We want to bid for the regional plant protection stations' next tender with a folding crop-spraying quadcopter, 400 a year. Two people take it out in a pickup and fly it all day from field edges. It carries 10 litres (10 kg) and must empty a full tank on one battery, so give me at least 6 minutes in the air at full weight, 2.5 litres a minute at 3 bar, and full-throttle lift of at least 1.6 times the full weight for gusts. The stations already own the packs: 12S, 44.4 V, 14 Ah, 20C, 4.2 kg, in a plain 263 x 165 x 94 mm case with short leads at the rear that end in a 150 A anti-spark plug with signal pins. They stay cool up to about 3,600 W, so hover inside that.

Ready to fly it has to land on a 2 x 2 m mat. Folded, it goes in a box 850 mm square and 650 mm high. Dry with its battery it may weigh 17 kg at most. Crews wear gloves, so unfolding and battery changes must need no tools. It gets soaked in spray and hosed down. It has to take a 0.7 m/s touchdown with a full tank, which I put at 1,100 N down on the tank, and a 100 N tug on the battery socket at every change.

The tender is scored mostly on price, then on repairs at the station. I want it built for under 3,000 euros without the battery, and I'd rather give up some elegance than miss that. We have lathes, mills, saws, a router, a laser, a press brake, a tube bender, welding and printing. Our suppliers do castings, forgings, extrusions, stampings, sheet forming, plastic and rubber moulding, hollow mouldings, composites, coatings, electronics and motors.

---

**What ten litres and one pack ask for**

I budget 15 kg dry with the battery, so 25 kg full. That is 245 N, or 61 N a rotor. I size for 65 N, which leaves 1.5 kg for growth. The aircraft as drawn has outgrown that: it comes to about 27.8 kg full, which is 273 N, or 68 N a rotor. The pack holds 44.4 x 14 = 622 Wh. At 3,600 W and 80% discharge that is 8.3 minutes. The worst loads are full throttle on the arms and the 0.7 m/s touchdown on the legs.

**Rotors for a 2 m mat**

Ideal hover power goes with one over the propeller's diameter, so I go large: 740 mm. A 600 mm propeller would need 1.23 times the power. The rotors stand 730 mm from the centre, 1,032 mm from each other, and sweep 1,032 + 740 = 1,772 mm.

Each motor turns its propeller directly. I estimate 65 N at 2,450 rpm and 2.7 N m, against 3.2 N m rated. Lift goes with speed squared, so 3,300 rpm gives about 117 N. That takes 4.9 N m, all of the motor's peak, and 4.9 / 0.106 N m/A = 46 A from an 80 A controller. Two 10 x 22 x 6 bearings hold the shaft. Even one of them could carry the lift, which is small beside its rating of over 2 kN.

The motor stands on a die-cast pod with the potted controller under its deck. Vanes under the bell's closed roof draw air up through the windings. The glass-filled nylon blades swing on 6 mm pivots and fold by hand.

**Arms that fold sideways**

Open arms cannot go in an 850 mm box. The fold is 360 mm out, with 370 mm from there to the rotor. Folding down would put the motors on the skids' feet, which stand right under the folds. Folding up would put the motors' rims some 870 mm above the ground. So the arms swing 130 degrees sideways, all in one sense. The stowed blades then lie inside about 750 mm square.

The lock must work with gloves. Instead of a lever clamp, which needs adjusting, I use a captive union nut. It screws on the inner hinge half, and its 45 degree lip pulls the outer half's collar in until two flat faces meet. A hand's 7 N m at a friction of 0.12 gives about 1,060 N. With a 21.5 mm lever to the faces' edge, that keeps them from tipping apart up to 23 N m. Hover asks 20.6 N m after the outer arm's own weight. Full throttle asks 39 N m, so the faces tip apart and thread and lip carry the rest. Stress and wear in both have to be worked out before release; if they are too high, the joint needs wider faces. A snap button springs out behind the sleeve only when it is home. The 5 mm hinge pin stands 13 mm to one side and leaves the middle free for the leads.

**Price decides the tubes and plates**

Carbon fibre is the obvious choice for arms and centre plates, but the price aim points to phenolic laminate. A 35 x 1.5 mm tube has a section modulus of 1,268 mm³. At the seat's mouth full throttle gives 117 N x 601 mm / 1,268 = 55 MPa, which good wound tube would bear. But at 7 GPa the rotor would rise 20 to 30 mm under 65 N, before the arm's weight is taken off, and the controller could lose hold of the aircraft. So only the plates are laminate, and the tubes are 6061 of the same size: at 69 GPa the rotor rises 2 to 3 mm, for 0.5 kg more. Stiffer arms swing faster, nearer the rotors' speed, so they must be checked for shaking, down to an empty tank.

Two 2.5 mm plates stand 45 mm apart with a milled aluminium seat round each arm between them. The arm's 73 N m becomes 73 / 0.0475 = 1.5 kN in each plate's own plane, where a thin plate is strong.

**Tank, battery and legs as one undercarriage**

The tank hangs between the legs and the battery lies on its back, near the middle, so the balance changes little as the tank empties. At 400 a year a rotomoulded HDPE tank with a 3 mm wall needs the cheapest tool for a hollow this size. It holds about 10.9 litres by estimate.

That process holds only about 1%. Four M4 bolts through hollow lugs carry the tank, 276 mm apart across and 120 mm along. One hole locates and the others float 2.8 and 1.2 mm. In the touchdown each bolt takes 275 N on average. Under a 16 mm washer, over the largest slot, that is 275 / 102 mm² = 2.7 MPa.

The legs are 18 x 3 mm 6061 tube. Tank, liquid and battery are about 16.5 of the 27.8 kg, so 1,100 N on the tank means about 460 N a leg. The skid bars, of 18 x 1.5 mm tube, tie the feet fore and aft, which leaves a 113 mm sideways lever: 460 x 113 / 460 mm³ = 113 MPa, against about 240 MPa at yield in T6. A landing on one skid doubles that to 226 MPa. With a 1.5 mm wall it would be 2 x 460 x 113 / 296 mm³ = 351 MPa: the legs would bend, and the aircraft could tip with its propellers turning. The thicker wall costs 0.4 kg.

The pack slides in from behind on two acetal runners, under four lips. A sprung pawl shuts behind it by itself, and a thumb post opens it. The socket's flange sits so that unplugging pulls it against its 3 mm holder. There 100 N x 34 mm / 30 mm³ = 113 MPa, below the yield of 5052-H32.

**From the sump to four fans**

Two diaphragm pumps of 3 l/min at 3 bar feed four 110-02 tips of 0.8 l/min, 3.2 l/min in all. The tips hang on drop rods under the motors, in bayonet caps that key the fans across the line of flight.

**Leads and hoses past the fold**

A supply pair and a signal lead run inside each arm without a joint, because the arm gets wet. Two loose coils in the inner tube give the slack that folding draws. A gland in the pod takes the pull, and a rubber plug shuts the tube's root. The spray hose runs under the arm on ties. Pumps and radars have fuses, and the wet radar harness has its own 12 V converter. A short in an arm could start a fire, so each arm has a fuse of its own on the power board. It is rated 80 A: loaded to three quarters, as is common, it carries 60 A, well above a gust's 46 A. It must never blow in one, for with a rotor dead the aircraft falls.

**Tools that pay at 400 a year**

There are 1,600 pods and as many clamps a year, so they are die-cast in A380, with draft. The pods are then faced and bored for motor and gland, and both are drilled. Blades and pod covers are injection moulded. There is only one canopy on each aircraft, so I vacuum form it from 1.8 mm ASA. Hinges, sleeves, stator bases and bells are turned 6061. Motor windings and magnets, pumps, nozzles, radars and the electronic units are bought.

**Assembly and repair**

Motors, pods and arms are built on the bench, slid into their seats, set by a screw's tip in each tube and pinched. The undercarriage is a second unit and bolts into four brackets on the arms. Propellers and battery go on last. At the station the canopy comes off with four screws, the power board lifts out through a hatch once the avionics tray is off, and a bent leg is unclamped together with its whole skid, since the skid's couplers are bonded.

**Check against the brief**

- Payload 10 kg: not shown yet. An estimated 10.9 litres leaves little for shrinkage and a thick wall, so the first moulded tank has to be filled and measured.
- Dry mass 17 kg: missed. The drawn parts come to about 17.3 kg, and I estimate 0.5 kg for leads and hoses, so about 0.8 kg has to come out. The radars with their plates, which the brief doesn't ask for, are 0.45 kg. Where the rest can come from, in seats, hinges and pods, has to be worked out. The model doesn't have these savings yet.
- 2 m mat: met, 1,772 mm.
- Folded box: met, about 750 of 850 mm square and 580 of 650 mm high to the antenna tips.
- Lift 1.6 times weight: 468 / 273 = 1.7 by estimate, to be tested.
- 6 minutes, within 3,600 W: about 8 minutes. Hover at 68 N a rotor takes 4 x 2.83 N m x 263 rad/s = 2,980 W at the shafts, which leaves only about 600 W for losses and pumps. The pumps take 120 W, so motors and controllers together must reach 2,980 / 3,480 = 86%. To be tested; if they fall short, weight or the blades' drag must come down.
- 2.5 l/min at 3 bar: met, 3.2 l/min by the tips' rating. That empties a full tank in about 3 minutes, well inside one battery's estimated flight time.
- Station's pack: met in width and height, with 2 mm of play. In length the buffers are squeezed by only 0.3 mm when the pawl shuts, so the stations' packs have to be measured and the buffers matched to them.
- Touchdown: to be drop tested, also for the twist that the legs put into brackets and arm tubes, and on one skid, where 226 MPa leaves the legs little below yield.
- Socket tug: met for a single pull, 113 MPa against about 190 MPa at yield. Fatigue at the holder's bolt hole, from a tug at every change, has to be worked out.
- Gloves and no tools: to be tested.
- Spray and hosing: to be tested. The motors are open, so their bearings are stainless 6900-2RS, with a seal on each side, and the windings rely on lacquer. Whether the lower bearing's seal clears the circlip's ears has to be checked.
- Repairs at the station: partly met. Canopy, board, propellers and skids come off with hand tools, but hinges are bonded and pods riveted, so a broken arm is changed whole.
- 3,000 euros: not costed, which has to be done before the bid. Laminate plates and aluminium tubes instead of carbon, the formed canopy and the rotomoulded tank serve it.

Other weak spots are a motor with no torque to spare at full throttle, and arm fuses that are yet to be tried on a short: they must break all the current that the pack can give. Full throttle is for short gusts only: it asks more than the motors' rated 3.2 N m and, at 4 x 46 = 184 A, more than the plug's 150 A. How long both bear that must be found, and the throttle limited to it. The battery plug is the only hard isolation, and a hand reaches it only between the rotors. A second stop for use on the ground isn't in the model yet and must be added.

Next, and all six hold up its release:

1. Take 0.8 kg out, and weigh the aircraft.
2. Drop it level, then on one skid.
3. Short an arm behind its fuse.
4. Check the lower bearing's seal against the circlip, before the hosing test.
5. Work out stress and wear in the arm lock's thread and lip.
6. Add the second stop.

design.py (build123d, millimetres) builds the pieces and their assembly, and ends with product, the parts list, where each made piece names the folder of its shop programs. Its other words: bodies: what moves as one, the first standing still; joins: how the copies of a body hold; joints: a tree, each at 0 in the pose drawn; stops: copies that meet at the end of a range; springs: their two ends; cables: drawn only; order: each copy with the way it comes from, and how far; show: about six seconds of the product at work; carries: the load of its use; yearly: how many are made in a year; spec: the ratings, loads, sizes and flows of such a product; drives: what moves each axis; tools: tool points with their payload; balances: it walks, flies, swims or balances. Part 1 of 4:

FILE: design.py
"""Folding crop-spraying quadcopter. The nose points to -y, the filler neck to -x."""

import functools
import math

from build123d import *


# ---------------------------------------------------------------- sizes
# Layout. Sizes along an arm count from the aircraft's centre; heights on an arm count from the tube's axis.
ARM_Z = 442
ARM_ANGLES = (45, 135, 225, 315)  # rear left, rear right, front right, front left
ROTOR_R, FOLD_R = 730, 360
TUBE_D, TUBE_WALL, TUBE_ROOT, TUBE_TIP = 35, 1.5, 80, 670
BOND = 0.1  # on the diameter of a bonded socket
M3_CLEAR, M4_CLEAR = 3.4, 4.5
CLAMP_PLAY, CLAMP_SLIT, LEAD_IN = 0.05, 1, 0.6
RIVET_D, RIVET_HOLE, RIVET_SEAT, RIVET_R = 3.2, 3.3, 6.8, 19.1  # countersunk blind rivets; their heads lie so far from the tube's axis

# Centre frame
PLATE_T, DECK_GAP = 2.5, 45
FLOOR_Z, DECK_Z = ARM_Z - DECK_GAP / 2, ARM_Z + DECK_GAP / 2  # inner faces of the two plates
BOTTOM_PLAN = ((56, -168, 12), (76, -122, 8), (125, -73, 8), (125, 73, 8), (68, 130, 8), (64, 180, 12))  # x, y, corner radius
TOP_PLAN = ((50, -152, 12), (68, -124, 8), (112, -80, 8), (112, 80, 8), (62, 130, 8), (56, 172, 12))
SEAT_R, SEAT_L, SEAT_W, SEAT_BORE = 107, 44, 54, TUBE_D + CLAMP_PLAY
SEAT_BOLT, SEAT_WINDOW, SEAT_TAP = (17, 22.5), (24, 44, 6.5), 11
CLOCK_R, CLOCK_HOLE = SEAT_R - SEAT_BOLT[0], 4.1  # a screw's tip stands in this hole of the tube, and sets its reach and its roll
END_SPACERS, TRAY_SPACERS = ((-38, -140), (38, -140), (-44, 162), (44, 162)), ((-100, -36), (100, -36), (-100, 36), (100, 36))
SPACERS = END_SPACERS + TRAY_SPACERS
HATCH, HATCH_NOTCH, TRAY = (104, 104, 8), (134, 24, 6), (212, 84, 6)  # the board lifts out through the hatch, under the avionics tray
GLAND_AT, GLAND_HOLE, GLAND_LEADS = (95, 0), 26, ((4.5, 4.5, 6.5), (-4.5, 4.5, 6.5), (0, -5, 9), (8, -3, 3))  # x, y and diameter of each lead
PAN_PLAN = ((49, -156, 10), (68, -123, 8), (116, -76, 8), (116, 76, 8), (62, 130, 8), (57, 174, 10))
PAN_DEPTH, PAN_WALL, PAN_DRAFT, PAN_GAP = 9, 1.5, 10, 1.5
BAY_SEAL_T, BAY_SEAL_SET = 3, 0.9  # foam between the bottom plate's edge and the canopy, squeezed so much by each
BOARD_W, BOARD_T, BOARD_CORNER, BOARD_HOLE, BOARD_LIFT = 100, 2, 6, 44, 8
TERMINAL_AT, TERMINAL_PINS, TERMINAL_PITCH, TERMINAL_PIN, TERMINAL_HOLE, TERMINAL_W, TERMINAL_H = (22, 11), 5, 2.54, 1.13, 1.5, 13, 9  # 5 x 5 press-fit pins of an M6 power element
XT60_AT, XT60_PITCH, XT60_HOLE = 36, 7.2, 2.7  # XT60 board socket
FUSES_AT, FUSE = ((4, 9), (-12, 9), (-12, -9), (4, -9)), (10, 12, 5)  # one for each arm, in the arms' order

# Canopy
CANOPY_Z, CANOPY_WALL, CANOPY_DRAFT, CANOPY_EDGE = 408, 1.8, 3, 6
CANOPY_SIDE, CANOPY_CORNER = 134, 213  # half the width; x + y on the cut corners
CANOPY_PLAN = ((34, -188, 60), (72, -172, 28), (86, 86 - CANOPY_CORNER, 12), (CANOPY_SIDE, CANOPY_SIDE - CANOPY_CORNER, 18),
               (CANOPY_SIDE, CANOPY_CORNER - CANOPY_SIDE, 18), (80, CANOPY_CORNER - 80, 12), (75, 191, 20))
DOME_X = (0, 50, 85, 110, 126, 140)
DOME_ROWS = ((-200, 450, 445, 434, 420, 400, 372), (-160, 480, 476, 467, 453, 433, 404), (-120, 497, 495, 489, 478, 458, 426),
             (-60, 508, 506, 501, 490, 468, 434), (0, 505, 504, 500, 492, 473, 442), (65, 496, 495, 493, 488, 475, 450),
             (130, 488, 487, 486, 482, 472, 452), (200, 482, 481, 479, 475, 466, 448))  # y, then the height at each DOME_X
ROOF_ROWS = ((-62, 60, 515), (0, 75, 511), (75, 75, 500), (146, 48, 484))  # y, half width, height
SCREEN_ROWS = ((-165, 34, 472), (-130, 47, 497), (-95, 55, 511), ROOF_ROWS[0])  # the same, for the slope in front of it
ROOF_CROWN, ROOF_FLANK, ROOF_EDGE = 3, 38, 8
VISOR_Z, VISOR_SLOPE = 512, 12  # a flat facet across that slope, from the panel's front edge
NOTCH_D, GROMMET_D, GROMMET_T, GROMMET_COLLAR, GROMMET_SET = 41, 48, 2, 3, 0.3
BLOCK_L, BLOCK_W, BLOCK_H, BLOCK_X, BLOCK_YS = 24, 17, 12, 120, (-18, 58)
WHIP_Z, WHIP_YS, STUB_Y, SMA_HOLE = 430, (-53, 30), 26, 6.5  # SMA bulkhead
LAMP_Z, LAMP_HOLE, LAMP_GLUE = 428, 8, 0.3

# Folding joint
SOCKET_D, SOCKET_FLOOR, INNER_L, OUTER_L = 39, 11, 56, 68
INNER_RIVET, OUTER_RIVET = 43, 37
FOLD, PIN_Y, PIN_D, PIN_L, PIN_GRIP = 130, 13, 5, 28, 0.02
KNUCKLE_R, KNUCKLE_BLEND, KNUCKLE_ROOM, TONGUE_W, TONGUE_PLAY = 5, 3.2, 8, 14, 0.2
EYE_D, FRICTION_L = 6, 12  # a tolerance ring in the tongue's eye keeps a folded arm where it is put
WAY_D, BUSH_BORE, BUSH_FLANGE, BUSH_L = 13, 10.5, 16, 10.5
LOCK_THREAD, LOCK_PITCH, LOCK_FROM, LOCK_TO, LOCK_RELIEF = 45, 2, -10, -20, 3  # stub trapezoidal thread 45 x 2, on the inner half
LOCK_ROOT, LOCK_CORE, LOCK_CLEAR, LOCK_PLAY, LOCK_FLANK = 43.1, 43.3, 45.2, 0.15, 15  # its root; the sleeve's core and root; play along the axis; flank angle
PILOT_D, COLLAR_END = 43, 15  # the outer half's collar ends in a 45 degree seat
SLEEVE_D, SLEEVE_FROM, SLEEVE_STEP, SLEEVE_TO, SLEEVE_NOSE, SLEEVE_BORE, SLEEVE_LIP = 49, -21, 18, 24, 44.5, PILOT_D + 0.1, 39.4
SLEEVE_WAIST, WAIST_W = 42.5, 1.5  # a groove between its body and its nose
SEAL_AT, SEAL_CORD, SEAL_GROOVE, SEAL_WIDTH = 21.5, 1.5, 41.4, 2
SLEEVE_TRAVEL = 45
KNURL_FROM, KNURL_TO, KNURL_PITCH, KNURL_DEPTH = -18, 13, 1, 0.3  # a diamond knurl, DIN 82 RGE 1, for the hand; the sleeve is drawn plain there
CATCH_D, CATCH_HOLE, CATCH_GAP, CATCH_PROUD, CATCH_ROLL = 6, 6.8, 0.3, 1.8, -120  # a snap button under the arm stands behind the shut sleeve
CATCH_AT, CATCH_RIVET, CATCH_W, CATCH_T, CATCH_TAIL = SLEEVE_TO + CATCH_GAP + CATCH_D / 2, 61, 8, 0.6, 4
ROOT_PLUG_L, ROOT_PLUG_WALL, ROOT_PLUG_FLOOR, ROOT_PLUG_FLANGE, ROOT_PLUG_RIB, ROOT_PLUG_GRIP = 30, 2.5, 4, 1.5, 0.3, 0.3  # it shuts the tube at the power bay
SUPPLY_D, SIGNAL_D, PHASE_D = 4.2, 2.5, 2.6
ARM_LEADS = ((2.5, -1.4, SUPPLY_D), (-2.5, -1.4, SUPPLY_D), (0, 2.6, SIGNAL_D))  # y, z and diameter of plus, minus and signal

# Motor pod, about the rotor's axis
POD_D, POD_TOP, POD_BOTTOM, POD_WALL, POD_DECK, POD_DRAFT = 88, 11, -20, 2.5, 4, 2
NECK_D, NECK_END, CAP_SLIT = 42, -94, 0.6
LUG_XS, LUG_Y, LUG_L, LUG_T, LUG_ROOT = (-76, -67), 22, 32, 12, 2  # the clamp screws are tightened to 1.5 N m
CAP_SLOPE_FROM, CAP_FLATS, CAP_FLAT_W = -56, (-81, -64), 11
RIB_T, RIB_END = 4, (-24, 36)  # a rib runs from each lug into the cup's side
BOSS_AT, BOSS_D = 26, 8
LEAD_Z, PHASE_HOLE, PHASE_SEAL_D, PHASE_R, PHASE_ANGLE, PHASE_SPREAD, POD_RIVET = -4, 9, 9.6, 33, 65, 2.1, -84
ENTRY_THREAD, ENTRY_PITCH, ENTRY_FACE, ENTRY_PAD, ENTRY_SEAT = 16, 1.5, -42.5, -37.5, 21  # an M16 x 1.5 cable gland in a pad of the cup's wall
DRAIN_D, DRAIN_X, WEEP_D, WEEPS = 4, -48, 2.5, ((-17, 30), (17, -30))  # in the saddle, and in the cover
CONTROLLER, CONTROLLER_X, CONTROLLER_SCREWS, CONTROLLER_EAR = (54, 36, 16), 8, ((0, 23), (0, -23)), 2.5
BULLET_D, BULLET_PIN, BULLET_L, BULLET_Z = 4, 8, 12, -13.5  # plugs under the speed controller
PHASE_XS, PHASE_Y = (15, 22, 29), -3
COVER_D, COVER_T, NAV_X, NAV_HOLE = 86, 4, -29, 12
ROD_D, ROD_WALL, ROD_SOCKET_D, ROD_SOCKET_END, ROD_END = 15, 1, 21, -70, -194
ROD_SLOT, ROD_SLOT_Z = (22, 7), -92
VALVE_Z, NOZZLE_SEAT, TIP_Z, TIP_FLATS = -211, -244, -247, 10
BAYONET_D, BAYONET_Z, BAYONET_LUGS = 18, -238, (4, 22, 3)  # a quarter turn
NOZZLE_CAP_D, NOZZLE_CAP_TOP, NOZZLE_CAP_END, NOZZLE_WINGS = 26, -233, -256, 34
GUARD_R, GUARD_W, GUARD_T, GUARD_L = 7.2, 3.4, 2.4, 8  # a spike beside the fan guards the tip
TIP_SEAL, TIP_SEAL_POCKET = (6, 12, 2), (13, 1.6)  # squeezed by a fifth when the tip's flange seats
VALVE_ANGLES = (135, -135, 135, -135)  # from the arm: valves and fans lie across the line of flight

# Motor
MOTOR_D, BASE_D, BASE_T, SPIGOT_D, SPIGOT_H, FOOT_PCD = 88, 78, 2.5, 28, 1.5, 40
REGISTER_DEPTH = SPIGOT_H + 0.3  # the pod's register only centres the spigot; the motor seats on its flange alone
STATOR_D, STATOR_BORE, STACK_FROM, STACK_TO, SLOTS, POLES = 80, 52, 17.5, 35.5, 36, 40
SHAFT_D, BEARING_D, BEARING_W, LIP_D = 10, 22, 6, 19  # 6900 bearings
JOURNAL_D, BELL_SEAT_D, HOUSING_D = SHAFT_D - 0.02, SHAFT_D + 0.03, BEARING_D - 0.018  # a slip fit for retaining compound, the bell's press fit, N6
PRELOAD_H = 0.9  # a wave spring on the upper inner ring loads both bearings the way that the lift does
BEARING_ZS = (POD_TOP - SPIGOT_H, 28)
SHAFT_END, SHAFT_HEAD_D, SHAFT_HEAD_H, CLIP_GROOVE = 7.5, 14, 2, 9.6  # DIN 471 groove
YOKE_FROM, YOKE_TO, YOKE_BORE, YOKE_SEAT, YOKE_GRIP = 14.5, 41, 85, 5.2, 0.07  # the magnet ring is pressed on an unbroken seat, with retaining compound
BELL_TOP, BELL_T, BELL_BOSS_D, BELL_BOSS_Z, BELL_NOSE_D = 45, 2, 38, 37, 13.6
VANES, VANE_T, VANE_Z, VENT_FROM, VENT_W = 8, 2, 39.5, 20, 22  # a fan under the bell's roof draws air in below the magnet ring and up through the windings
EXHAUST_H, EXHAUST_D, EXHAUST_R, EXHAUST_SWEEP = 2.2, 20, 49.5, 9  # its outlets are slots above the ring: their height, the circle that bounds them, its place, and its swing each way

# Propeller
PROP_D, PIVOT_R, PIVOT_D = 740, 30, 6
BRIDGE_HOLE = PIVOT_D + 0.05  # reamed, so that the bridge takes its share of the blades' pull
HUB_W, HUB_DISC_D, HUB_DISC_T, HUB_H, HUB_POST, HUB_SCREW = 18, 40, 4, 10, (30, 12), (7.5, 13.5)
SHOULDER, WASHER_T, ROOT_T, ROOT_R, BRIDGE_T = 12, 1.6, 6.8, 10, 3
SPRING_SET = 0.15  # how far a wave spring is drawn into what it presses
BLADE_Z = BELL_TOP + HUB_H + WASHER_T + ROOT_T / 2
BRIDGE_Z = BELL_TOP + HUB_H + SHOULDER - BRIDGE_T
BLADE_ROWS = ((4, 8.5, -8.5, 6.5, 0, 0, 0), (18, 9.5, -10, 6.5, 0, 0, 0), (34, 11, -14, 6, 12, 0, 0.3), (56, 15, -25, 4.6, 20, 0, 1.8), (80, 17, -35, 4.3, 22, 0, 2.8),
              (115, 18, -34, 4.2, 20, 0.5, 2.9), (170, 17, -30, 3.8, 17, 1.5, 2.7), (230, 15, -24, 3.1, 14.5, 2.5, 2.2), (290, 11, -18, 2.4, 12.5, 3.5, 1.6),
              (PROP_D / 2 - PIVOT_R, 7, -11, 1.7, 10, 4, 0.9))  # from the pivot: leading edge, trailing edge, thickness, pitch angle, lift, and camber
BLADE_STEPS, BLADE_EDGE, NECK_EDGE, NECK_FROM, NECK_TO = 24, 0.8, 5.4, 16, 40  # its section goes over from the neck's into the aerofoil between these two
FLUTE_RIB, FLUTE_SHARE, FLUTE_ROOF, FLUTE_END, ROOT_BOSS_D, ROOT_RIM_D = 3.4, 0.22, 0.15, 56, 11.4, 15  # root and neck are cored from below to three ribs
AEROFOIL = ((0, 0), (0.03, 0.38), (0.14, 0.8), (0.33, 1), (0.56, 0.84), (0.78, 0.46), (1, 0))  # share of the chord, share of the thickness
BLADE_SWING = (-129, 130.2)  # until its neck meets the hub
ROTOR_ANGLES = (95, 95, 90, 89)
SPINS = (1, -1, 1, -1)  # anticlockwise from above is 1

# Landing gear and tank rails
LEG_D, LEG_WALL, LEG_AT, LEG_TOP, LEG_KNEE, LEG_BEND = 18, 3, 138, 413, 345, 50
SKID_WALL, SKID_X, FOOT_Y, SKID_END, PAD_D, PAD_TOP, PAD_END = 1.5, 251, 266, 139, 32, 102, 162
COUPLER_D, COUPLER_L, COUPLER_BAND, COUPLER_END_D = 25, 30, 18, 22
BRACKET_W, BRACKET_END, BRACKET_RING_D, BRACKET_ROLL, LEG_BOLT_Z, RING_BOLT_Z = 24, 388, 41, 0, 401, 418.5
BRACKET_R = LEG_AT * math.sqrt(2)
LINK_T, LINK_W, LINK_SLIT, LINK_PINCH = 16, 24, 2, 4.75
LINK_Z = BRACKET_END - LINK_T / 2
RAIL_D, RAIL_WALL, RAIL_Y, RAIL_TOP, RAIL_BEND = 16, 2, 112, 395, 36
RAIL_BOLTS, CRUSH_D = (-60, 60), 6  # each bolt tightens on a sleeve through the tube and the tank's lug
LARGE_WASHER, PENNY_WASHER = (4.3, 12, 1), (4.3, 16, 1.2)  # ISO 7093 M4, and the one under a lug: bore, outside, thickness
HOSE_D, HOSE_DROP, TIE_RS = 8, 26.5, (253, 432, 589)

# Tank
TANK_Y, TANK_WALL, TANK_EDGE, TANK_TOP, TANK_BOTTOM = 7, 3, 9, 338, 128
TANK_END, END_KNEE, END_LEAN, END_SLOPE = 153, 244, 3, 36
TANK_SIDE, SIDE_KNEE, SIDE_LEAN, FLANK_SLOPE = 160, 228, 4, 39
FACET_X, FACET_ANGLE, CHEEK_Y, CHEEK_ANGLE, CHEEK_LEAN = 66, 20, 78, 9, 10
PANEL_HALF, PANEL_H, PANEL_ZS, PANEL_END = 44, 5, (231, 304), 85  # a raised panel on the left side, and the angle of its ends
BEAD_HALF, BEAD_H, BEAD_Z, BEAD_END, BEAD_ROOT = 92, 4, 292, 70, 3  # a bead under each rail stands out of the recessed side as two hollow lugs
RECESS_Z, RECESS_SLOPE, RECESS_R, TANK_BLEND = 286, 36, 8, 5  # the recess under the bead: where it turns, how it slopes out, and its blend; then the blend round panel and spout
HANGER_HOLE, HANGER_FLOAT = CRUSH_D + 0.5, (2.8, 1.2)  # the moulding holds 1% on the bolts' pitches: the left holes float in x, the rear ones in y
LIP_Z, LIP_SLOPE = 326, 10
LEDGE_Z, LEDGE_X, BAY_Z, BAY_HALF, BAY_FRONT, TROUGH_R, TROUGH_DRAFT = 312, 125, 300, 90, -114, 5, 3
NECK_X, NECK_Z, NECK_TILT, SPOUT_D, SPOUT_SPREAD, SPOUT_DRAFT, SPOUT_KNEE, SPOUT_SLOPE, SPOUT_EDGE = -210, 330, 6, 90, 9, 2, 50, 24, 5
SPOUT_BACK, SPOUT_FLOOR, SPOUT_ROOT, SPOUT_ROOT_ANGLE = 148, 300, 45, 5  # its wall behind the rail; its half width under the rail, and how its sides lean there
SPOUT_NECK, SPOUT_BLEND, SPOUT_FLARE = 38, 30, 48  # so far from the filler's axis its sides sweep out into the tank's
FILLER_THREAD, FILLER_ROOT, FILLER_PITCH, FILLER_H, FILLER_BORE = 84, 78, 6, 23, 66  # S84 x 6 buttress neck
FILLER_FROM, FILLER_TURNS, RIDGE_FOOT, RIDGE_CREST, FILLER_PLAY = 9, 1.5, 3.2, 1.4, 0.5
FILLER_CAP_D, FILLER_CAP_H, FILLER_CAP_WALL, FILLER_CAP_ROOF, FILLER_LOBES = 95, 24.5, 2.6, 3, 24
GASKET_BORE, GASKET_D, GASKET_T, GASKET_SET = 71, 79.2, 2, 1.6
VENT_D, VENT_HEAD = 4, (6, 1.2)
INSERT_D, INSERT_L, INSERT_HOLE = 6, 8, 9.5  # in blind bosses; they are melted in after moulding
OUTLET_D, SPARE_X, SHOULDER_X, SHOULDER_YS = 20, 56, 107, (-98, -28, 20)
RAIL_Z, CRUSH_L = LEDGE_Z + RAIL_D / 2, LEDGE_Z + RAIL_D - BEAD_Z
RADAR_W, RADAR_T, RADAR_LID, RADAR_Z, RADAR_PITCH, RADAR_SINK, RADAR_PLUG = 62, 14, 4, 273, 51, 3, (48, 0, 6)
RADAR_PLATE_W, RADAR_PLATE_T = 66, 6  # each obstacle radar is screwed on a plate
RADAR_PLATE_SCREWS, RADAR_PLATE_HOLE, RADAR_PLATE_SINK = ((-14, 0), (14, 0)), 4.8, 9
TERRAIN_W, TERRAIN_H, TERRAIN_T, TERRAIN_DOWN, TERRAIN_PLUG = 102, 64, 14, 44, (-62, -11, 7)
TERRAIN_EARS = [((-57, y), (57, y)) for y in (-26, 26)]
OUTLET_DOWN, PUMP_DOWN, PUMP_Y, PUMP_EARS, PUMP_AXIS = 112, 42, 12, ((5, -29), (5, 29)), 27
PUMP_LEAD = (12, -21, PUMP_AXIS)  # its lead leaves the fixed housing, clear of the turning bell
SPLITTER_EARS, PORT_X, PORT_END, EAR_T = ((-36, 0), (36, 0)), -26, 36, 3
EAR_FLOAT, EAR_FLOAT_SHARE = 0.5, 0.01  # a screw floats in its slot by so much each way, and by this share of its distance from the locating one
CLIP_DOWN, CLIP_YS, CLIP_REACH, CLIP_BORE, CLIP_T = 136, (-42, 52), 11, 9, 1.2  # they keep the leads out of the radar's beam

# Battery and its bay
BATTERY_L, BATTERY_W, BATTERY_H, BATTERY_FRONT, BATTERY_PLAY = 263, 165, 94, -105, 2
BATTERY_REAR = BATTERY_FRONT + BATTERY_L
GRIP_Z, GRIP_SINK = 56, 8  # the hollow round its grip, from which its leads come
BED_T, BED_BEND, BED_FROM, BED_TO, BED_WEB, BED_WINDOW = 2, 2, -98, 150, 16, (126, 190, 10)  # the battery's tray
BED_SCREW_X, BED_SCREW_YS, BED_FLOAT = 50, (-88, 126), (1, 2.2)  # its holes float as the lugs' do
POST_YS, POST_W, POST_LIP, STOP_W, STOP_H, FLARE_L, FLARE_ANGLE = (-70, 105), 20, 14, 100, 26, 12, 25
BUFFER_X, BUFFER_Z, BUFFER_D, BUFFER_T, BUFFER_SET = 36, 18, 10, 3, 0.3
RUNNER_X, RUNNER_W, RUNNER_T, RUNNER_RAMP, RUNNER_SCREWS, RUNNER_SINK = 73, 14, 6, 60, (-88, 19, 126), 6.8
PAWL_W, PAWL_H, PAWL_L, PAWL_TRAVEL, PAWL_PLAY = 16, 18, 28, 13, 0.2  # the latch
THUMB_X, THUMB_L, THUMB_W, THUMB_TOP = -22, 8, 11, 31  # the post on the pawl's back
LATCH_L, LATCH_FRONT, LATCH_REAR, LATCH_H, LATCH_SCREWS, LATCH_TAP, LATCH_EAR = 46, -3, 28, 21, ((-9, 22), (-39, 22)), 12, -38
SPRING_D, SPRING_WIRE, SPRING_L, SPRING_HOLE, SPRING_SEAT, SPRING_AT = 6, 0.6, 30, 6.5, 2, (7, 9)
PLUG_X, PLUG_W, PLUG_H, SOCKET_FLANGE, SOCKET_SCREWS = 104, 22, 12, (28, 32, 2.5), ((0, 12), (0, -12))
HOLDER_T, HOLDER_BEND, HOLDER_H, HOLDER_END, HOLDER_LEG, HOLDER_PAD, HOLDER_HOLES = 3, 3, 35, 16, -20, 21, (5, 3.8)

# Avionics: length along x, length along y, height, place on the tray or the top plate
AVIONICS = {"Flight controller": (48, 72, 17, (0, 0)), "Radio": (46, 60, 16, (76, 0)), "Bus hub": (44, 60, 14, (-76, 0)),
            "Power module": (46, 34, 14, (0, 92)), "Modem": (50, 30, 10, (0, 136)), "Satellite receiver": (50, 50, 15, (0, -106))}
ON_TRAY = ("Flight controller", "Radio", "Bus hub")
TEE_AT, TEE_L, TEE_PITCH = (169, 124, 270), 42, 15
REDUCER_AT, REDUCER_DIP, REDUCER_L = (686, -60), 30, 32

DOWN = (Align.CENTER, Align.CENTER, Align.MAX)
UP = (Align.CENTER, Align.CENTER, Align.MIN)


def sin(angle):
    return math.sin(math.radians(angle))


def cos(angle):
    return math.cos(math.radians(angle))


def tan(angle):
    return math.tan(math.radians(angle))


def polar(r, angle, across=0):
    """A point r along a direction and some way to the left of it."""
    return r * cos(angle) - across * sin(angle), r * sin(angle) + across * cos(angle)


def facing(point, heading, rise, along=None):
    """A plane through a point, facing out toward a compass heading (0 is +x) and so many degrees up."""
    return Plane(point, x_dir=along or (*polar(1, heading + 90), 0), z_dir=(*polar(cos(rise), heading), sin(rise)))


def rounded(corners):
    """A face from (x, y, corner radius) rows."""
    with BuildSketch(mode=Mode.PRIVATE) as face:
        Polygon(*[c[:2] for c in corners], align=None)
        for x, y, r in corners:
            if r:
                fillet(face.vertices().sort_by_distance((x, y, 0))[0], r)
    return face.sketch


def plan(half):
    """A face that is symmetric about x = 0, from the corners of its left half, nose first."""
    return rounded([*half, *[(-x, y, r) for x, y, r in reversed(half)]])


def slot(d, x_float=0, y_float=0):
    """A hole for a shank that may stand so far off its place, each way."""
    with BuildSketch(mode=Mode.PRIVATE) as hole:
        if x_float and y_float:
            RectangleRounded(d + 2 * x_float, d + 2 * y_float, d / 2)
        elif x_float or y_float:
            SlotCenterToCenter(2 * (x_float + y_float), d, rotation=90 if y_float else 0)
        else:
            Circle(d / 2)
    return hole.sketch


def floating(places, d, x_float, y_float):
    """Four holes for a moulding: the front right one locates it, and the others float away from that one."""
    with BuildSketch(mode=Mode.PRIVATE) as holes:
        for x, y in places:
            with Locations((x, y)):
                add(slot(d, x_float * (x > 0), y_float * (y > 0)))
    return holes.sketch


def turned(points):
    """A solid of revolution about z, from (diameter, z) rows."""
    with BuildPart(mode=Mode.PRIVATE) as part:
        with BuildSketch(Plane.XZ):
            Polygon(*[(d / 2, z) for d, z in points], align=None)
        revolve(axis=Axis.Z)
    return part.part


def tube_along(path, d, bore):
    """A round tube swept along a path."""
    with BuildPart(mode=Mode.PRIVATE) as part:
        with BuildSketch(Plane(path @ 0, z_dir=path % 0)):
            Circle(d / 2)
            Circle(bore / 2, mode=Mode.SUBTRACT)
        sweep(path=path)
    return part.part


# ---------------------------------------------------------------- canopy
def dome_section(k, inset):
    """The dome across the aircraft at one of its rows, moved in square to the surface."""
    y, *heights = DOME_ROWS[k]
    before, after = DOME_ROWS[max(k - 1, 0)], DOME_ROWS[min(k + 1, len(DOME_ROWS) - 1)]
    half = []
    for i, (x, z) in enumerate(zip(DOME_X, heights)):
        a, b = max(i - 1, 0), min(i + 1, len(DOME_X) - 1)
        fall = math.atan2(heights[a] - heights[b], DOME_X[b] - DOME_X[a]) if i else 0
        rise = (after[i + 1] - before[i + 1]) / (after[0] - before[0]) * math.cos(fall)
        depth = inset * math.hypot(1, rise)
        half.append((x - depth * math.sin(fall), y, z - depth * math.cos(fall)))
    points = [(-x, y, z) for x, y, z in half[:0:-1]] + half
    top = Edge.make_spline([Vector(p) for p in points], parameters=[*[-x for x in DOME_X[:0:-1]], *DOME_X])
    return Wire([top, *Wire.make_polygon([points[-1], (half[-1][0], y, 360), (-half[-1][0], y, 360), points[0]], close=False).edges()])


def roof_section(y, half, z, inset):
    """The raised panel across the aircraft: a crowned top between two flanks."""
    edge, foot = half - inset * tan(ROOF_FLANK / 2), 16
    with BuildSketch(Plane.XZ.offset(-y), mode=Mode.PRIVATE) as section:
        with BuildLine():
            top = ThreePointArc((-edge, z - inset - ROOF_CROWN), (0, z - inset), (edge, z - inset - ROOF_CROWN))
            low = z - inset - ROOF_CROWN - foot
            Polyline(top @ 1, (edge + foot / tan(ROOF_FLANK), low), (-edge - foot / tan(ROOF_FLANK), low), top @ 0)
        make_face()
        fillet(section.vertices().group_by(Axis.Y)[-1], ROOF_EDGE - inset)
    return section.sketch.face()


@functools.cache
def canopy_body(inset=0, below=0):
    """The canopy as a solid, so far inside its outer face and so far past its rim."""
    with BuildPart(mode=Mode.PRIVATE) as body:
        with BuildSketch(Plane.XY.offset(CANOPY_Z - below)):
            add(plan(CANOPY_PLAN))
            if inset or below:
                offset(amount=below * tan(CANOPY_DRAFT) - inset)
        extrude(amount=110 + below, taper=CANOPY_DRAFT)
        add(Solid.make_loft([dome_section(k, inset) for k in range(len(DOME_ROWS))]), mode=Mode.INTERSECT)
        fillet(body.faces().filter_by(GeomType.BSPLINE).sort_by(SortBy.AREA)[-1].edges(), CANOPY_EDGE - inset)
        for rows in (SCREEN_ROWS, ROOF_ROWS):
            add(Solid.make_loft([roof_section(*row, inset).outer_wire() for row in rows]))
        split(bisect_by=facing((0, ROOF_ROWS[0][0], VISOR_Z), -90, 90 - VISOR_SLOPE).offset(-inset), keep=Keep.BOTTOM)
    return body.part


def skirt(side, y, z):
    """A plane on the canopy's left (1) or right (-1) wall, facing out."""
    return Plane((side * (CANOPY_SIDE - (z - CANOPY_Z) * tan(CANOPY_DRAFT)), y, z), x_dir=(0, side, 0), z_dir=(side * cos(CANOPY_DRAFT), 0, sin(CANOPY_DRAFT)))


NOTCH_R = CANOPY_CORNER * cos(45) - (ARM_Z - CANOPY_Z) * tan(CANOPY_DRAFT) - CANOPY_WALL / 2  # where an arm passes the wall
AERIALS = [*[skirt(1, y, WHIP_Z) for y in WHIP_YS], skirt(-1, STUB_Y, WHIP_Z)]
TAIL_LAMP = Plane((0, CANOPY_PLAN[-1][1] - (LAMP_Z - CANOPY_Z) * tan(CANOPY_DRAFT), LAMP_Z), x_dir=(1, 0, 0), z_dir=(0, cos(CANOPY_DRAFT), sin(CANOPY_DRAFT)))


def make_canopy():
    with BuildPart() as canopy:
        add(canopy_body())
        add(canopy_body(CANOPY_WALL, 2), mode=Mode.SUBTRACT)
        for angle in ARM_ANGLES:  # notches, open below, so that it lifts off the arms
            with BuildSketch(Plane((*polar(NOTCH_R, angle), ARM_Z), x_dir=(*polar(1, angle + 90), 0), z_dir=(*polar(1, angle), 0))):
                Circle(NOTCH_D / 2)
                Rectangle(NOTCH_D, 40, align=(Align.CENTER, Align.MAX))
            extrude(amount=8, both=True, mode=Mode.SUBTRACT)
        with Locations(*AERIALS):
            Cylinder(SMA_HOLE / 2, 8, mode=Mode.SUBTRACT)
        with Locations(TAIL_LAMP):
            Cylinder(LAMP_HOLE / 2, 8, mode=Mode.SUBTRACT)
    return canopy.part


def inside_canopy(z, gap):
    """The canopy's plan at a height, so far inside its inner face."""
    with BuildSketch(mode=Mode.PRIVATE) as face:
        add(plan(CANOPY_PLAN))
        offset(amount=-CANOPY_WALL - (z - CANOPY_Z) * tan(CANOPY_DRAFT) - gap)
    return face.sketch


def make_canopy_seal():
    with BuildPart() as seal:
        extrude(inside_canopy(FLOOR_Z, -BAY_SEAL_SET), amount=BAY_SEAL_T)
        with BuildSketch():
            add(plan(BOTTOM_PLAN))
            offset(amount=-BAY_SEAL_SET)
        extrude(amount=BAY_SEAL_T, mode=Mode.SUBTRACT)
    return seal.part


def make_arm_grommet():
    """z = 0 is the canopy's outer face. Its apron shuts the notch under the arm"""
    width = NOTCH_D + 2 * GROMMET_SET
    with BuildPart() as seal:
        add(turned([(0, 0), (GROMMET_D, 0), (GROMMET_D - 2, GROMMET_T), (0, GROMMET_T)]))
        with BuildSketch(Plane.XY.offset(-CANOPY_WALL)):
            Circle(width / 2)
            Rectangle(width, ARM_Z - CANOPY_Z, align=(Align.CENTER, Align.MAX))
        extrude(amount=CANOPY_WALL + GROMMET_T / 2)
        Cylinder(SOCKET_D / 2, CANOPY_WALL + GROMMET_COLLAR, align=DOWN)
        Cylinder(TUBE_D / 2 - GROMMET_SET, 20, mode=Mode.SUBTRACT)
    return seal.part


# ---------------------------------------------------------------- tank
def end_face(end, x=0, z=END_KNEE):
    return facing((x, TANK_Y + end * (TANK_END - (z - END_KNEE) * tan(END_LEAN)), z), 90 * end, END_LEAN)


def end_slope(end, down=0):
    return facing((0, TANK_Y + end * (TANK_END - down * sin(END_SLOPE)), END_KNEE - down * cos(END_SLOPE)), 90 * end, -END_SLOPE)


def side_face(side, y=TANK_Y, z=SIDE_KNEE):
    return facing((side * (TANK_SIDE - (z - SIDE_KNEE) * tan(SIDE_LEAN)), y, z), 90 - 90 * side, SIDE_LEAN)


def flank(side, y=TANK_Y, down=0):
    return facing((side * (TANK_SIDE - down * cos(FLANK_SLOPE)), y, SIDE_KNEE - down * sin(FLANK_SLOPE)), 90 - 90 * side, FLANK_SLOPE - 90)


def cheek(side, end):
    return facing((side * TANK_SIDE, TANK_Y + end * CHEEK_Y, SIDE_KNEE), 90 - 90 * side + side * end * CHEEK_ANGLE, CHEEK_LEAN)


def lip_face(x=0, back=0):
    return facing((x, TANK_Y - TANK_END + back, LIP_Z + back * tan(LIP_SLOPE)), -90, 90 - LIP_SLOPE)


NECK = Plane((NECK_X, 0, NECK_Z), x_dir=(cos(NECK_TILT), 0, sin(NECK_TILT)), z_dir=(-sin(NECK_TILT), 0, cos(NECK_TILT)))


def trough(x, half, floor, front, inset):
    """A drafted hollow in the tank's back, open to the rear, with a flat floor rounded at its edges."""
    with BuildPart(mode=Mode.PRIVATE) as hollow:
        with BuildSketch(Plane.XY.offset(floor - inset)):
            with Locations((x, front - inset)):
                RectangleRounded(2 * (half + inset), 420, 2 * TROUGH_R + inset, align=(Align.CENTER, Align.MIN))
        extrude(amount=60, taper=-TROUGH_DRAFT)
        fillet(hollow.edges().group_by(Axis.Z)[0], TROUGH_R + inset)
    return hollow.part


def recess(side, inset):
    """Room for the rail, and for washer, nut and spanner under its lugs: the shoulder's wall runs on down and slopes out to the knee, from end to end, as the mould draws."""
    with BuildPart(mode=Mode.PRIVATE) as room:
        with Locations((side * LEG_AT, 0, BEAD_Z)):
            Box(100, 400, 200)
        for rise in (TROUGH_DRAFT, RECESS_SLOPE):
            split(bisect_by=facing((side * LEDGE_X, 0, RECESS_Z), 90 + 90 * side, -rise).offset(inset), keep=Keep.BOTTOM)
        fillet(room.edges().filter_by(Axis.Y).sort_by_distance((side * LEDGE_X, 0, RECESS_Z))[0], RECESS_R + inset)
    return room.part


def spout(inset):
    """The filler's spout, with every edge rounded."""
    with BuildPart(mode=Mode.PRIVATE) as part:
        with BuildSketch(NECK.offset(-SPOUT_EDGE)):
            with BuildLine():
                r = SPOUT_D / 2 - SPOUT_EDGE
                nose = CenterArc((0, 0), r, 90 + SPOUT_SPREAD, 180 - 2 * SPOUT_SPREAD)
                for s in (1, -1):
                    side = Line(*[(x, s * y) for x, y in (polar(r, 90 + SPOUT_SPREAD, across) for across in (0, -SPOUT_NECK))])
                    flare = JernArc(side @ 1, side % 1, SPOUT_BLEND + SPOUT_EDGE, s * SPOUT_FLARE)
                    root, back = flare @ 1 + (flare % 1) * 4 * SPOUT_EDGE, -NECK_X - SHOULDER_X - TANK_EDGE
                    Polyline(flare @ 1, root, (back, root.Y), (back, 0))
            make_face()
        extrude(amount=-120, taper=SPOUT_DRAFT)
        split(bisect_by=facing((NECK_X - SPOUT_D / 2, 0, NECK_Z - SPOUT_KNEE), 180, SPOUT_SLOPE - 90).offset(-SPOUT_EDGE), keep=Keep.BOTTOM)
        add(trough(-LEDGE_X, SPOUT_BACK - LEDGE_X, SPOUT_FLOOR, -200, SPOUT_EDGE), mode=Mode.SUBTRACT)  # the rail passes behind the neck
        for e in (1, -1):  # it leaves the lugs free
            split(bisect_by=facing((-LEG_AT, e * SPOUT_ROOT, 0), e * (90 - SPOUT_ROOT_ANGLE), 0).offset(-SPOUT_EDGE), keep=Keep.BOTTOM)
        offset(amount=SPOUT_EDGE - inset)
    return part.part


def swelling(side, proud, y, half, end_angle, zs, inset):
    """A rounded pad on one of the tank's sides, between two heights."""
    face = side_face(side, y).offset(proud)
    with BuildPart(mode=Mode.PRIVATE) as part:
        with Locations((side * LEG_AT, y, zs[0] + TANK_EDGE)):
            Box(50, 400, zs[1] - zs[0] - 2 * TANK_EDGE, align=UP)
        for wall in (face, *[facing(face.origin + (0, e * half, 0), 90 - 90 * side + end_angle * side * e, 0) for e in (1, -1)]):
            split(bisect_by=wall.offset(-TANK_EDGE), keep=Keep.BOTTOM)
        offset(amount=TANK_EDGE - inset)
    return part.part


@functools.cache
def tank_body(inset=0):
    """The tank as a solid, so far inside its outer face."""
    walls = [lip_face()]
    for s in (1, -1):
        walls += [end_face(s), end_slope(s), side_face(s), flank(s)]
        for e in (1, -1):
            walls.append(facing((s * FACET_X, TANK_Y + e * TANK_END, END_KNEE), e * (90 - s * FACET_ANGLE), END_LEAN))
            walls.append(cheek(s, e))
    with BuildPart(mode=Mode.PRIVATE) as tank:
        with Locations((0, TANK_Y, TANK_BOTTOM + TANK_EDGE)):
            Box(400, 400, TANK_TOP - TANK_BOTTOM - 2 * TANK_EDGE, align=UP)
        for wall in walls:
            split(bisect_by=wall.offset(-TANK_EDGE), keep=Keep.BOTTOM)
        add(trough(0, BAY_HALF, BAY_Z, BAY_FRONT, TANK_EDGE), mode=Mode.SUBTRACT)  # the battery's bay
        add([recess(s, TANK_EDGE) for s in (1, -1)], mode=Mode.SUBTRACT)
        offset(amount=TANK_EDGE - inset)
        for part, blend in ((swelling(1, PANEL_H, 0, PANEL_HALF, PANEL_END, PANEL_ZS, inset), TANK_BLEND), (spout(inset), TANK_BLEND),
                            *[(swelling(s, BEAD_H, TANK_Y, BEAD_HALF, BEAD_END, (BEAD_Z, LEDGE_Z), inset), BEAD_ROOT) for s in (1, -1)]):
            add(part)
            fillet(tank.edges(Select.NEW), blend + inset)
    return tank.part


def tank_inserts():
    """Planes of all the inserts, by what they carry, the spare ones too."""
    top = lambda x, y, z: Plane((x, y, z))
    beside = lambda face, *places: [face.shift_origin(face.from_local_coords(p)) for p in places]
    return {"tray": [top(*at, BAY_Z) for at in BED_SCREWS],
            "clip": [flank(s, y, CLIP_DOWN) for s in (1, -1) for y in CLIP_YS],
            "unit": [*[p for face in RADARS for p in beside(face, *RADAR_PLATE_SCREWS)],
                     *[p for face in TERRAINS for pair in TERRAIN_EARS for p in beside(face, *pair)],
                     *[p for face in PUMPS for p in beside(face, *PUMP_EARS)], *beside(SPLITTER, *SPLITTER_EARS)],
            "spare": [*[lip_face(s * SPARE_X, 17) for s in (1, -1)], *[end_face(e, s * SPARE_X, 296 - 11 * e) for s in (1, -1) for e in (1, -1)],
                      *[top(s * SHOULDER_X, y, TANK_TOP) for s in (1, -1) for y in SHOULDER_YS]]}


HANGERS = [(s * LEG_AT, y) for s in (1, -1) for y in RAIL_BOLTS]
BED_SCREWS = [(s * BED_SCREW_X, y) for s in (1, -1) for y in BED_SCREW_YS]
RADAR_SCREWS = [(s * RADAR_PITCH / 2, t * RADAR_PITCH / 2) for s in (1, -1) for t in (1, -1)]
RADARS = [end_face(e, 0, RADAR_Z) for e in (-1, 1)]
TERRAINS = [*[end_slope(e, TERRAIN_DOWN) for e in (-1, 1)], Plane((0, TANK_Y, TANK_BOTTOM), x_dir=(0, 1, 0), z_dir=(0, 0, -1))]
PUMPS = [flank(s, TANK_Y - s * PUMP_Y, PUMP_DOWN) for s in (1, -1)]
OUTLET, SPLITTER = end_slope(-1, OUTLET_DOWN), end_slope(1, OUTLET_DOWN)
INSERTS = tank_inserts()


ALL_INSERTS = [face for faces in INSERTS.values() for face in faces]


def insert_pin(wall=0):
    """The mould's pin for an insert, or the wall that grows over it."""
    with BuildPart(mode=Mode.PRIVATE) as pin:
        Cylinder(INSERT_D / 2 + wall, 2 * (INSERT_HOLE + wall))
        fillet(pin.edges().group_by(Axis.Z)[0], INSERT_HOLE - INSERT_L + wall)
    return pin.part


def hanger_pins(wall=0):
    """The mould's pins through the four lugs, or the closed tubes that grow round them and tie each lug's top to its underside."""
    with BuildPart(mode=Mode.PRIVATE) as pins:
        with BuildSketch(Plane.XY.offset(BEAD_Z - 1)):
            add(floating(HANGERS, HANGER_HOLE + 2 * wall, *HANGER_FLOAT))
        extrude(amount=LEDGE_Z - BEAD_Z + 2)
    return pins.part


def ridge(section, start):
    """A buttress thread round z from a height; the section is (diameter, z from there)."""
    with BuildPart(mode=Mode.PRIVATE) as half_turn:
        with BuildLine() as path:
            Helix(FILLER_PITCH, FILLER_PITCH / 2, FILLER_ROOT / 2)
        with BuildSketch(Plane.XZ):
            Polygon(*[(d / 2, z) for d, z in section], align=None)
        sweep(path=path.wire(), is_frenet=True)
    return [Pos(0, 0, start + k * FILLER_PITCH / 2) * Rot(0, 0, 180 * k) * half_turn.part for k in range(round(2 * FILLER_TURNS))]


@functools.cache
def tank_moulding():
    """All that the mould encloses: body and threaded neck, less the pins on its wall."""
    with BuildPart(mode=Mode.PRIVATE) as neck:
        with Locations((0, 0, -1)):
            Cylinder(FILLER_ROOT / 2, FILLER_H + 1, align=UP, rotation=(0, 0, 90))
        add(ridge([(FILLER_ROOT - 1, 0), (FILLER_THREAD, 0), (FILLER_THREAD, RIDGE_CREST), (FILLER_ROOT - 1, RIDGE_FOOT)], FILLER_FROM))
    with BuildPart(mode=Mode.PRIVATE) as whole:
        add(tank_body())
        add(NECK.location * neck.part)
        with Locations(*ALL_INSERTS):
            add(insert_pin(), mode=Mode.SUBTRACT)
        add(hanger_pins(), mode=Mode.SUBTRACT)
    return whole.part


@functools.cache
def tank_room():
    with BuildPart(mode=Mode.PRIVATE) as room:
        add(tank_body(TANK_WALL))
        with Locations(NECK.offset(FILLER_H - TANK_WALL)):
            Cylinder(FILLER_ROOT / 2 - TANK_WALL, FILLER_H + TANK_WALL, align=DOWN)
        with Locations(NECK):  # the wall rounds the neck's foot
            add(turned([(0, 0), (FILLER_ROOT - 2 * TANK_WALL, 0), (FILLER_ROOT - 1.5 * TANK_WALL, -0.75 * TANK_WALL), (FILLER_ROOT - 0.6 * TANK_WALL, -TANK_WALL - 0.1), (0, -TANK_WALL - 0.1)]))
        with Locations(*ALL_INSERTS):
            add(insert_pin(TANK_WALL), mode=Mode.SUBTRACT)
        add(hanger_pins(TANK_WALL), mode=Mode.SUBTRACT)
    return room.part


def make_tank():
    with BuildPart() as tank:
        add(tank_moulding())
        add(tank_room(), mode=Mode.SUBTRACT)
        with Locations(NECK.offset(FILLER_H)):
            Cylinder(FILLER_BORE / 2, 4 * TANK_WALL, mode=Mode.SUBTRACT)
        with Locations(OUTLET):
            Cylinder(OUTLET_D / 2, 3 * TANK_WALL, mode=Mode.SUBTRACT)
    return tank.part


CAP_MOUTH = GASKET_SET + FILLER_CAP_ROOF - FILLER_CAP_H  # from the neck's lip
CAP_CROWN = GASKET_SET + FILLER_CAP_ROOF + 0.8


def make_filler_cap():
    roof, mouth, core, bore = GASKET_SET + FILLER_CAP_ROOF, CAP_MOUTH, FILLER_ROOT + 2 * FILLER_PLAY, FILLER_THREAD + 2 * FILLER_PLAY
    skirt_d = bore + 2 * FILLER_CAP_WALL
    with BuildPart() as cap:
        add(turned([(0, GASKET_SET), (core, GASKET_SET), (core, -1), (bore, -1), (bore, mouth + 1), (bore + 2, mouth), (FILLER_CAP_D, mouth), (FILLER_CAP_D - 0.2, mouth + 1.6),
                    (skirt_d, mouth + 2), (skirt_d - 0.4, roof - 2), (skirt_d - 4.4, roof), (30, roof), (28, CAP_CROWN), (0, CAP_CROWN)]), rotation=(0, 0, 90))
        with BuildSketch(Plane.XY.offset(mouth + 1)):  # grip ribs
            with PolarLocations(FILLER_CAP_D / 2 - 2.2, FILLER_LOBES):
                RectangleRounded(4, 2.4, 1)
        extrude(amount=FILLER_CAP_H - 3.5, taper=1)
        add(ridge([(bore + 1, 0), (core, 0), (core, -RIDGE_CREST / 2), (bore + 1, -RIDGE_FOOT + 0.6)], FILLER_FROM - FILLER_H - 0.05))  # it bears under the neck's thread
        with Locations((0, 0, CAP_CROWN)):  # the vent valve's seat
            CounterBoreHole(VENT_D / 2, VENT_HEAD[0] / 2, VENT_HEAD[1])
    return cap.part


def make_cap_gasket():
    with BuildPart() as gasket:
        with BuildSketch():
            Circle(GASKET_D / 2)
            Circle(GASKET_BORE / 2, mode=Mode.SUBTRACT)
        extrude(amount=GASKET_T)
    return gasket.part


def make_radar_plate():
    with BuildPart() as plate:
        with BuildSketch():
            RectangleRounded(RADAR_PLATE_W, RADAR_PLATE_W, 6)
            with Locations(*RADAR_SCREWS):
                Circle(1.5, mode=Mode.SUBTRACT)
        extrude(amount=RADAR_PLATE_T)
        with Locations(*[(*at, RADAR_PLATE_T) for at in RADAR_PLATE_SCREWS]):
            CounterBoreHole(RADAR_PLATE_HOLE / 2, RADAR_PLATE_SINK / 2, RADAR_PLATE_T - EAR_T)
    return plate.part


BED_X = (BATTERY_W + BATTERY_PLAY) / 2  # inner faces of the tray: its sides, its lips and its front stop

BED_LIP = BED_T + RUNNER_T + BATTERY_H + BATTERY_PLAY
BED_STOP = BATTERY_FRONT - BUFFER_T + BUFFER_SET
BED_EDGE = BED_T + BED_BEND
FLARE_Y = BED_TO + BED_BEND
RUNNER_HOLES = [Plane((s * RUNNER_X, y, 0), z_dir=(0, 0, -1)) for s in (1, -1) for y in RUNNER_SCREWS]  # the runners are screwed from below, so no head faces the battery


def bed_floor():
    """The tray's floor between its bends, with the ear for the latch."""
    x, y, ear_x, ear_y = BED_X - BED_BEND, BED_STOP + BED_BEND, -BED_X - LATCH_L, BATTERY_REAR + LATCH_REAR
    with BuildSketch(mode=Mode.PRIVATE) as floor:
        add(rounded([(STOP_W / 2, y, 0), (STOP_W / 2, BED_FROM, 0), (x, BED_FROM, 0), (x, BED_TO, 0), (LATCH_EAR, BED_TO, 4), (LATCH_EAR, BATTERY_REAR, 4), (-x, ear_y, 4), (ear_x, ear_y, 4),
                     (ear_x, BED_TO + 4, 4), (-x, BED_TO + 4, 1), (-x, BED_FROM, 0), (-STOP_W / 2, BED_FROM, 0), (-STOP_W / 2, y, 0)]))
        with Locations((0, sum(BED_SCREW_YS) / 2)):
            RectangleRounded(*BED_WINDOW, mode=Mode.SUBTRACT)
        add(floating(BED_SCREWS, M4_CLEAR, *BED_FLOAT), mode=Mode.SUBTRACT)
        with Locations(*[(x - BED_X, y + BATTERY_REAR) for x, y in LATCH_SCREWS]):
            Circle(M4_CLEAR / 2, mode=Mode.SUBTRACT)
    return floor.sketch


def flange(plane, width, angle, straight, t=BED_T, bend=BED_BEND):
    """A bend and the flat after it. The plane lies on the sheet's edge: x the way that it ran, y from its inner face toward the bend's centre."""
    outer, end = bend + t, Vector(*polar(straight, angle))
    at = lambda r, a: Vector(r * sin(a), bend - r * cos(a))
    with BuildPart(mode=Mode.PRIVATE) as part:
        with BuildSketch(plane):
            with BuildLine():
                arcs = [ThreePointArc(at(r, 0), at(r, angle / 2), at(r, angle)) for r in (bend, outer)]
                Line(arcs[0] @ 0, arcs[1] @ 0)
                Polyline(arcs[0] @ 1, arcs[0] @ 1 + end, arcs[1] @ 1 + end, arcs[1] @ 1)
            make_face()
        extrude(amount=width / 2, both=True)
    return part.part


def make_battery_tray():
    """It takes the plain case: low sides with a flared mouth, four posts whose lips reach over the battery, and a front stop."""
    edge = lambda at, run, turn: Plane(at, x_dir=run, z_dir=Vector(run).cross(Vector(turn)))
    with BuildPart() as tray:
        extrude(bed_floor(), amount=BED_T, dir=(0, 0, 1))
        add(flange(edge((0, BED_STOP + BED_BEND, BED_T), (0, -1, 0), (0, 0, 1)), STOP_W, 90, STOP_H - BED_EDGE))
        for s in (1, -1):
            add(flange(edge((s * (BED_X - BED_BEND), (BED_FROM + BED_TO) / 2, BED_T), (s, 0, 0), (0, 0, 1)), BED_TO - BED_FROM, 90, BED_WEB - BED_EDGE))
            for y in POST_YS:
                with Locations((s * (BED_X + BED_T / 2), y, BED_WEB)):
                    Box(BED_T, POST_W, BED_LIP - BED_BEND - BED_WEB, align=UP)
                add(flange(edge((s * BED_X, y, BED_LIP - BED_BEND), (0, 0, 1), (-s, 0, 0)), POST_W, 90, POST_LIP - BED_BEND))
        with Locations((BED_X, BED_TO, BED_EDGE + BED_T)):
            Box(BED_T, FLARE_Y - BED_TO, BED_WEB - BED_EDGE - BED_T, align=(Align.MIN,) * 3)
        add(flange(edge((BED_X + BED_T, FLARE_Y, (BED_EDGE + BED_T + BED_WEB) / 2), (0, 1, 0), (1, 0, 0)), BED_WEB - BED_EDGE - BED_T, FLARE_ANGLE, FLARE_L))
        with Locations(*RUNNER_HOLES):
            CounterSinkHole(M3_CLEAR / 2, RUNNER_SINK / 2, 2 * BED_T, 90)
    return tray.part


RUNNER_END = BED_TO - RUNNER_T  # the middle of its ramp


def make_battery_runner():
    ramp = RUNNER_T / 2 * tan(RUNNER_RAMP)
    with BuildPart() as runner:
        with BuildSketch(Plane.YZ):
            Polygon((BED_FROM, 0), (RUNNER_END + ramp, 0), (RUNNER_END - ramp, RUNNER_T), (BED_FROM, RUNNER_T), align=None)
        extrude(amount=RUNNER_W / 2, both=True)
        with Locations(*[(0, y) for y in RUNNER_SCREWS]):
            Cylinder(1.5, RUNNER_T, align=UP, mode=Mode.SUBTRACT)
    return runner.part


# The latch counts from the tray's right side and the battery's rear face. The pawl slides square to the battery's weight, which cannot open it.
# Its flanks are guided over the whole stroke, and the thumb pushes in its middle plane, 18 above the spring: on 28 of roof it would jam only at a friction of 0.8.
LATCH_BACK = -PAWL_L - PAWL_TRAVEL
SPRING_HOLE_L = SPRING_L - PAWL_TRAVEL - SPRING_SEAT


def pawl_outline():
    """A square face to the front, and a ramp to the rear."""
    return rounded([(PAWL_TRAVEL, 0, 0.5), (PAWL_TRAVEL, 1.5, 1), (-1, PAWL_W, 3), (-PAWL_L, PAWL_W, 3.5), (-PAWL_L, 0, 3.5)])


def thumb_outline():
    with BuildSketch(mode=Mode.PRIVATE) as post:
        with Locations((THUMB_X, PAWL_W / 2)):
            RectangleRounded(THUMB_L, THUMB_W, 3.5)
    return post.sketch


def make_pawl():
    with BuildPart() as pawl:
        extrude(pawl_outline(), amount=PAWL_H - PAWL_PLAY)
        extrude(thumb_outline(), amount=THUMB_TOP)
        with Locations(Plane((-PAWL_L, *SPRING_AT), z_dir=(1, 0, 0))):
            Cylinder(SPRING_HOLE / 2, SPRING_HOLE_L, align=UP, mode=Mode.SUBTRACT)
    return pawl.part


def latch_outline():
    """Its rear corner is bevelled to lead the battery in."""
    return rounded([(0, LATCH_FRONT, 1), (0, LATCH_REAR - 9, 3), (-5, LATCH_REAR, 1), (-LATCH_L, LATCH_REAR, 4), (-LATCH_L, LATCH_FRONT, 4)])


def pawl_way():
    out, side = 10, PAWL_W + PAWL_PLAY
    return rounded([(out, -PAWL_PLAY, 0), (out, side, 0), (LATCH_BACK, side, 3.2), (LATCH_BACK, -PAWL_PLAY, 3.2)])


def thumb_way():
    """The slot in the housing's roof; its near end stops the pawl's way out."""
    with BuildSketch(mode=Mode.PRIVATE) as way:
        with Locations((THUMB_X + THUMB_L / 2, PAWL_W / 2)):
            RectangleRounded(THUMB_L + PAWL_TRAVEL + 0.5, THUMB_W + 1, 3.2, align=(Align.MAX, Align.CENTER))
    return way.sketch


def make_latch_housing():
    with BuildPart() as housing:
        extrude(latch_outline(), amount=LATCH_H)
        extrude(pawl_way(), amount=PAWL_H, mode=Mode.SUBTRACT)
        extrude(thumb_way(), amount=LATCH_H, mode=Mode.SUBTRACT)
        with Locations(Plane((LATCH_BACK, *SPRING_AT), z_dir=(1, 0, 0))):
            Cylinder(SPRING_HOLE / 2, SPRING_SEAT, align=DOWN, mode=Mode.SUBTRACT)
        with Locations(*LATCH_SCREWS):
            Cylinder(2, LATCH_TAP, align=UP, mode=Mode.SUBTRACT)
    return housing.part


def make_pawl_spring():
    with BuildPart() as spring:
        with BuildSketch():
            Circle(SPRING_D / 2)
            Circle(SPRING_D / 2 - SPRING_WIRE, mode=Mode.SUBTRACT)
        extrude(amount=SPRING_L)
    return spring.part


# The plug holder counts from the rear left link's bolt: x to the left, y down, z aft from the link's end. Its leg lies along that link, under both pinch screws.
HOLDER_TOP, HOLDER_BENDS_AT = 0.5 - LINK_T / 2, LINK_W / 2 - HOLDER_BEND  # it passes under the leg's bracket


def holder_face():
    """The flat behind the link, up to the bend."""
    x, low = PLUG_X - LEG_AT, HOLDER_H / 2
    with BuildSketch(mode=Mode.PRIVATE) as face:
        add(rounded([(HOLDER_BENDS_AT, low, 0), (x - HOLDER_END, low, 4), (x - HOLDER_END, -low, 4), (x + HOLDER_END - 3, -low, 3), (x + HOLDER_END + 4, HOLDER_TOP, 3), (HOLDER_BENDS_AT, HOLDER_TOP, 0)]))
        Circle(HOLDER_HOLES[0] / 2, mode=Mode.SUBTRACT)
        with Locations((x, 0)):
            RectangleRounded(PLUG_W + 0.6, PLUG_H + 0.6, 1, mode=Mode.SUBTRACT)
            with Locations(*SOCKET_SCREWS):
                Circle(M3_CLEAR / 2, mode=Mode.SUBTRACT)
    return face.sketch


def holder_leg():
    """The flat beside the link, from the bend forward; x is the aircraft's y, from the leg's axis."""
    low, pad = HOLDER_H / 2, HOLDER_PAD / 2
    with BuildSketch(mode=Mode.PRIVATE) as face:
        add(rounded([(HOLDER_BENDS_AT, low, 0), (0, low, 4), (HOLDER_LEG / 2, pad, 4), (HOLDER_LEG, pad, 3), (HOLDER_LEG, -pad, 3), (HOLDER_LEG / 2, -pad, 3), (HOLDER_LEG / 2 + 4, HOLDER_TOP, 2), (HOLDER_BENDS_AT, HOLDER_TOP, 0)]))
        with Locations(*LINK_SCREWS):
            Circle(HOLDER_HOLES[1] / 2, mode=Mode.SUBTRACT)
    return face.sketch


def make_plug_holder():
    with BuildPart() as holder:
        extrude(holder_face(), amount=HOLDER_T, dir=(0, 0, 1))
        add(flange(Plane((HOLDER_BENDS_AT, (HOLDER_H / 2 + HOLDER_TOP) / 2, 0), x_dir=(1, 0, 0), z_dir=(0, 1, 0)), HOLDER_H / 2 - HOLDER_TOP, 90, 1, HOLDER_T, HOLDER_BEND))
        with BuildSketch(Plane((LINK_W / 2, 0, -LINK_W / 2), x_dir=(0, 0, 1), z_dir=(-1, 0, 0))):
            add(holder_leg())
        extrude(amount=HOLDER_T, dir=(1, 0, 0))
    return holder.part


# ---------------------------------------------------------------- centre frame
PINCH_BOLTS, STAY_BOLTS = ([polar(SEAT_R + e * SEAT_BOLT[0], angle, side * SEAT_BOLT[1]) for angle in ARM_ANGLES for e in (-1, 1)] for side in (1, -1))
SEAT_BOLTS = PINCH_BOLTS + STAY_BOLTS
CLOCK_SCREWS = [polar(CLOCK_R, angle) for angle in ARM_ANGLES]
BOARD_POSTS = [polar(BOARD_HOLE, 45 + 90 * k, BOARD_HOLE) for k in range(4)]
BLOCKS = [(s * BLOCK_X, y) for s in (1, -1) for y in BLOCK_YS]


def make_bottom_plate():
    with BuildPart() as plate:
        with BuildSketch():
            add(plan(BOTTOM_PLAN))
            with Locations(*SEAT_BOLTS):
                Circle(M4_CLEAR / 2, mode=Mode.SUBTRACT)
            with Locations(*SPACERS, *BOARD_POSTS, *BLOCKS):
                Circle(M3_CLEAR / 2, mode=Mode.SUBTRACT)
            with Locations(GLAND_AT):
                Circle(GLAND_HOLE / 2, mode=Mode.SUBTRACT)
        extrude(amount=PLATE_T)
    return plate.part
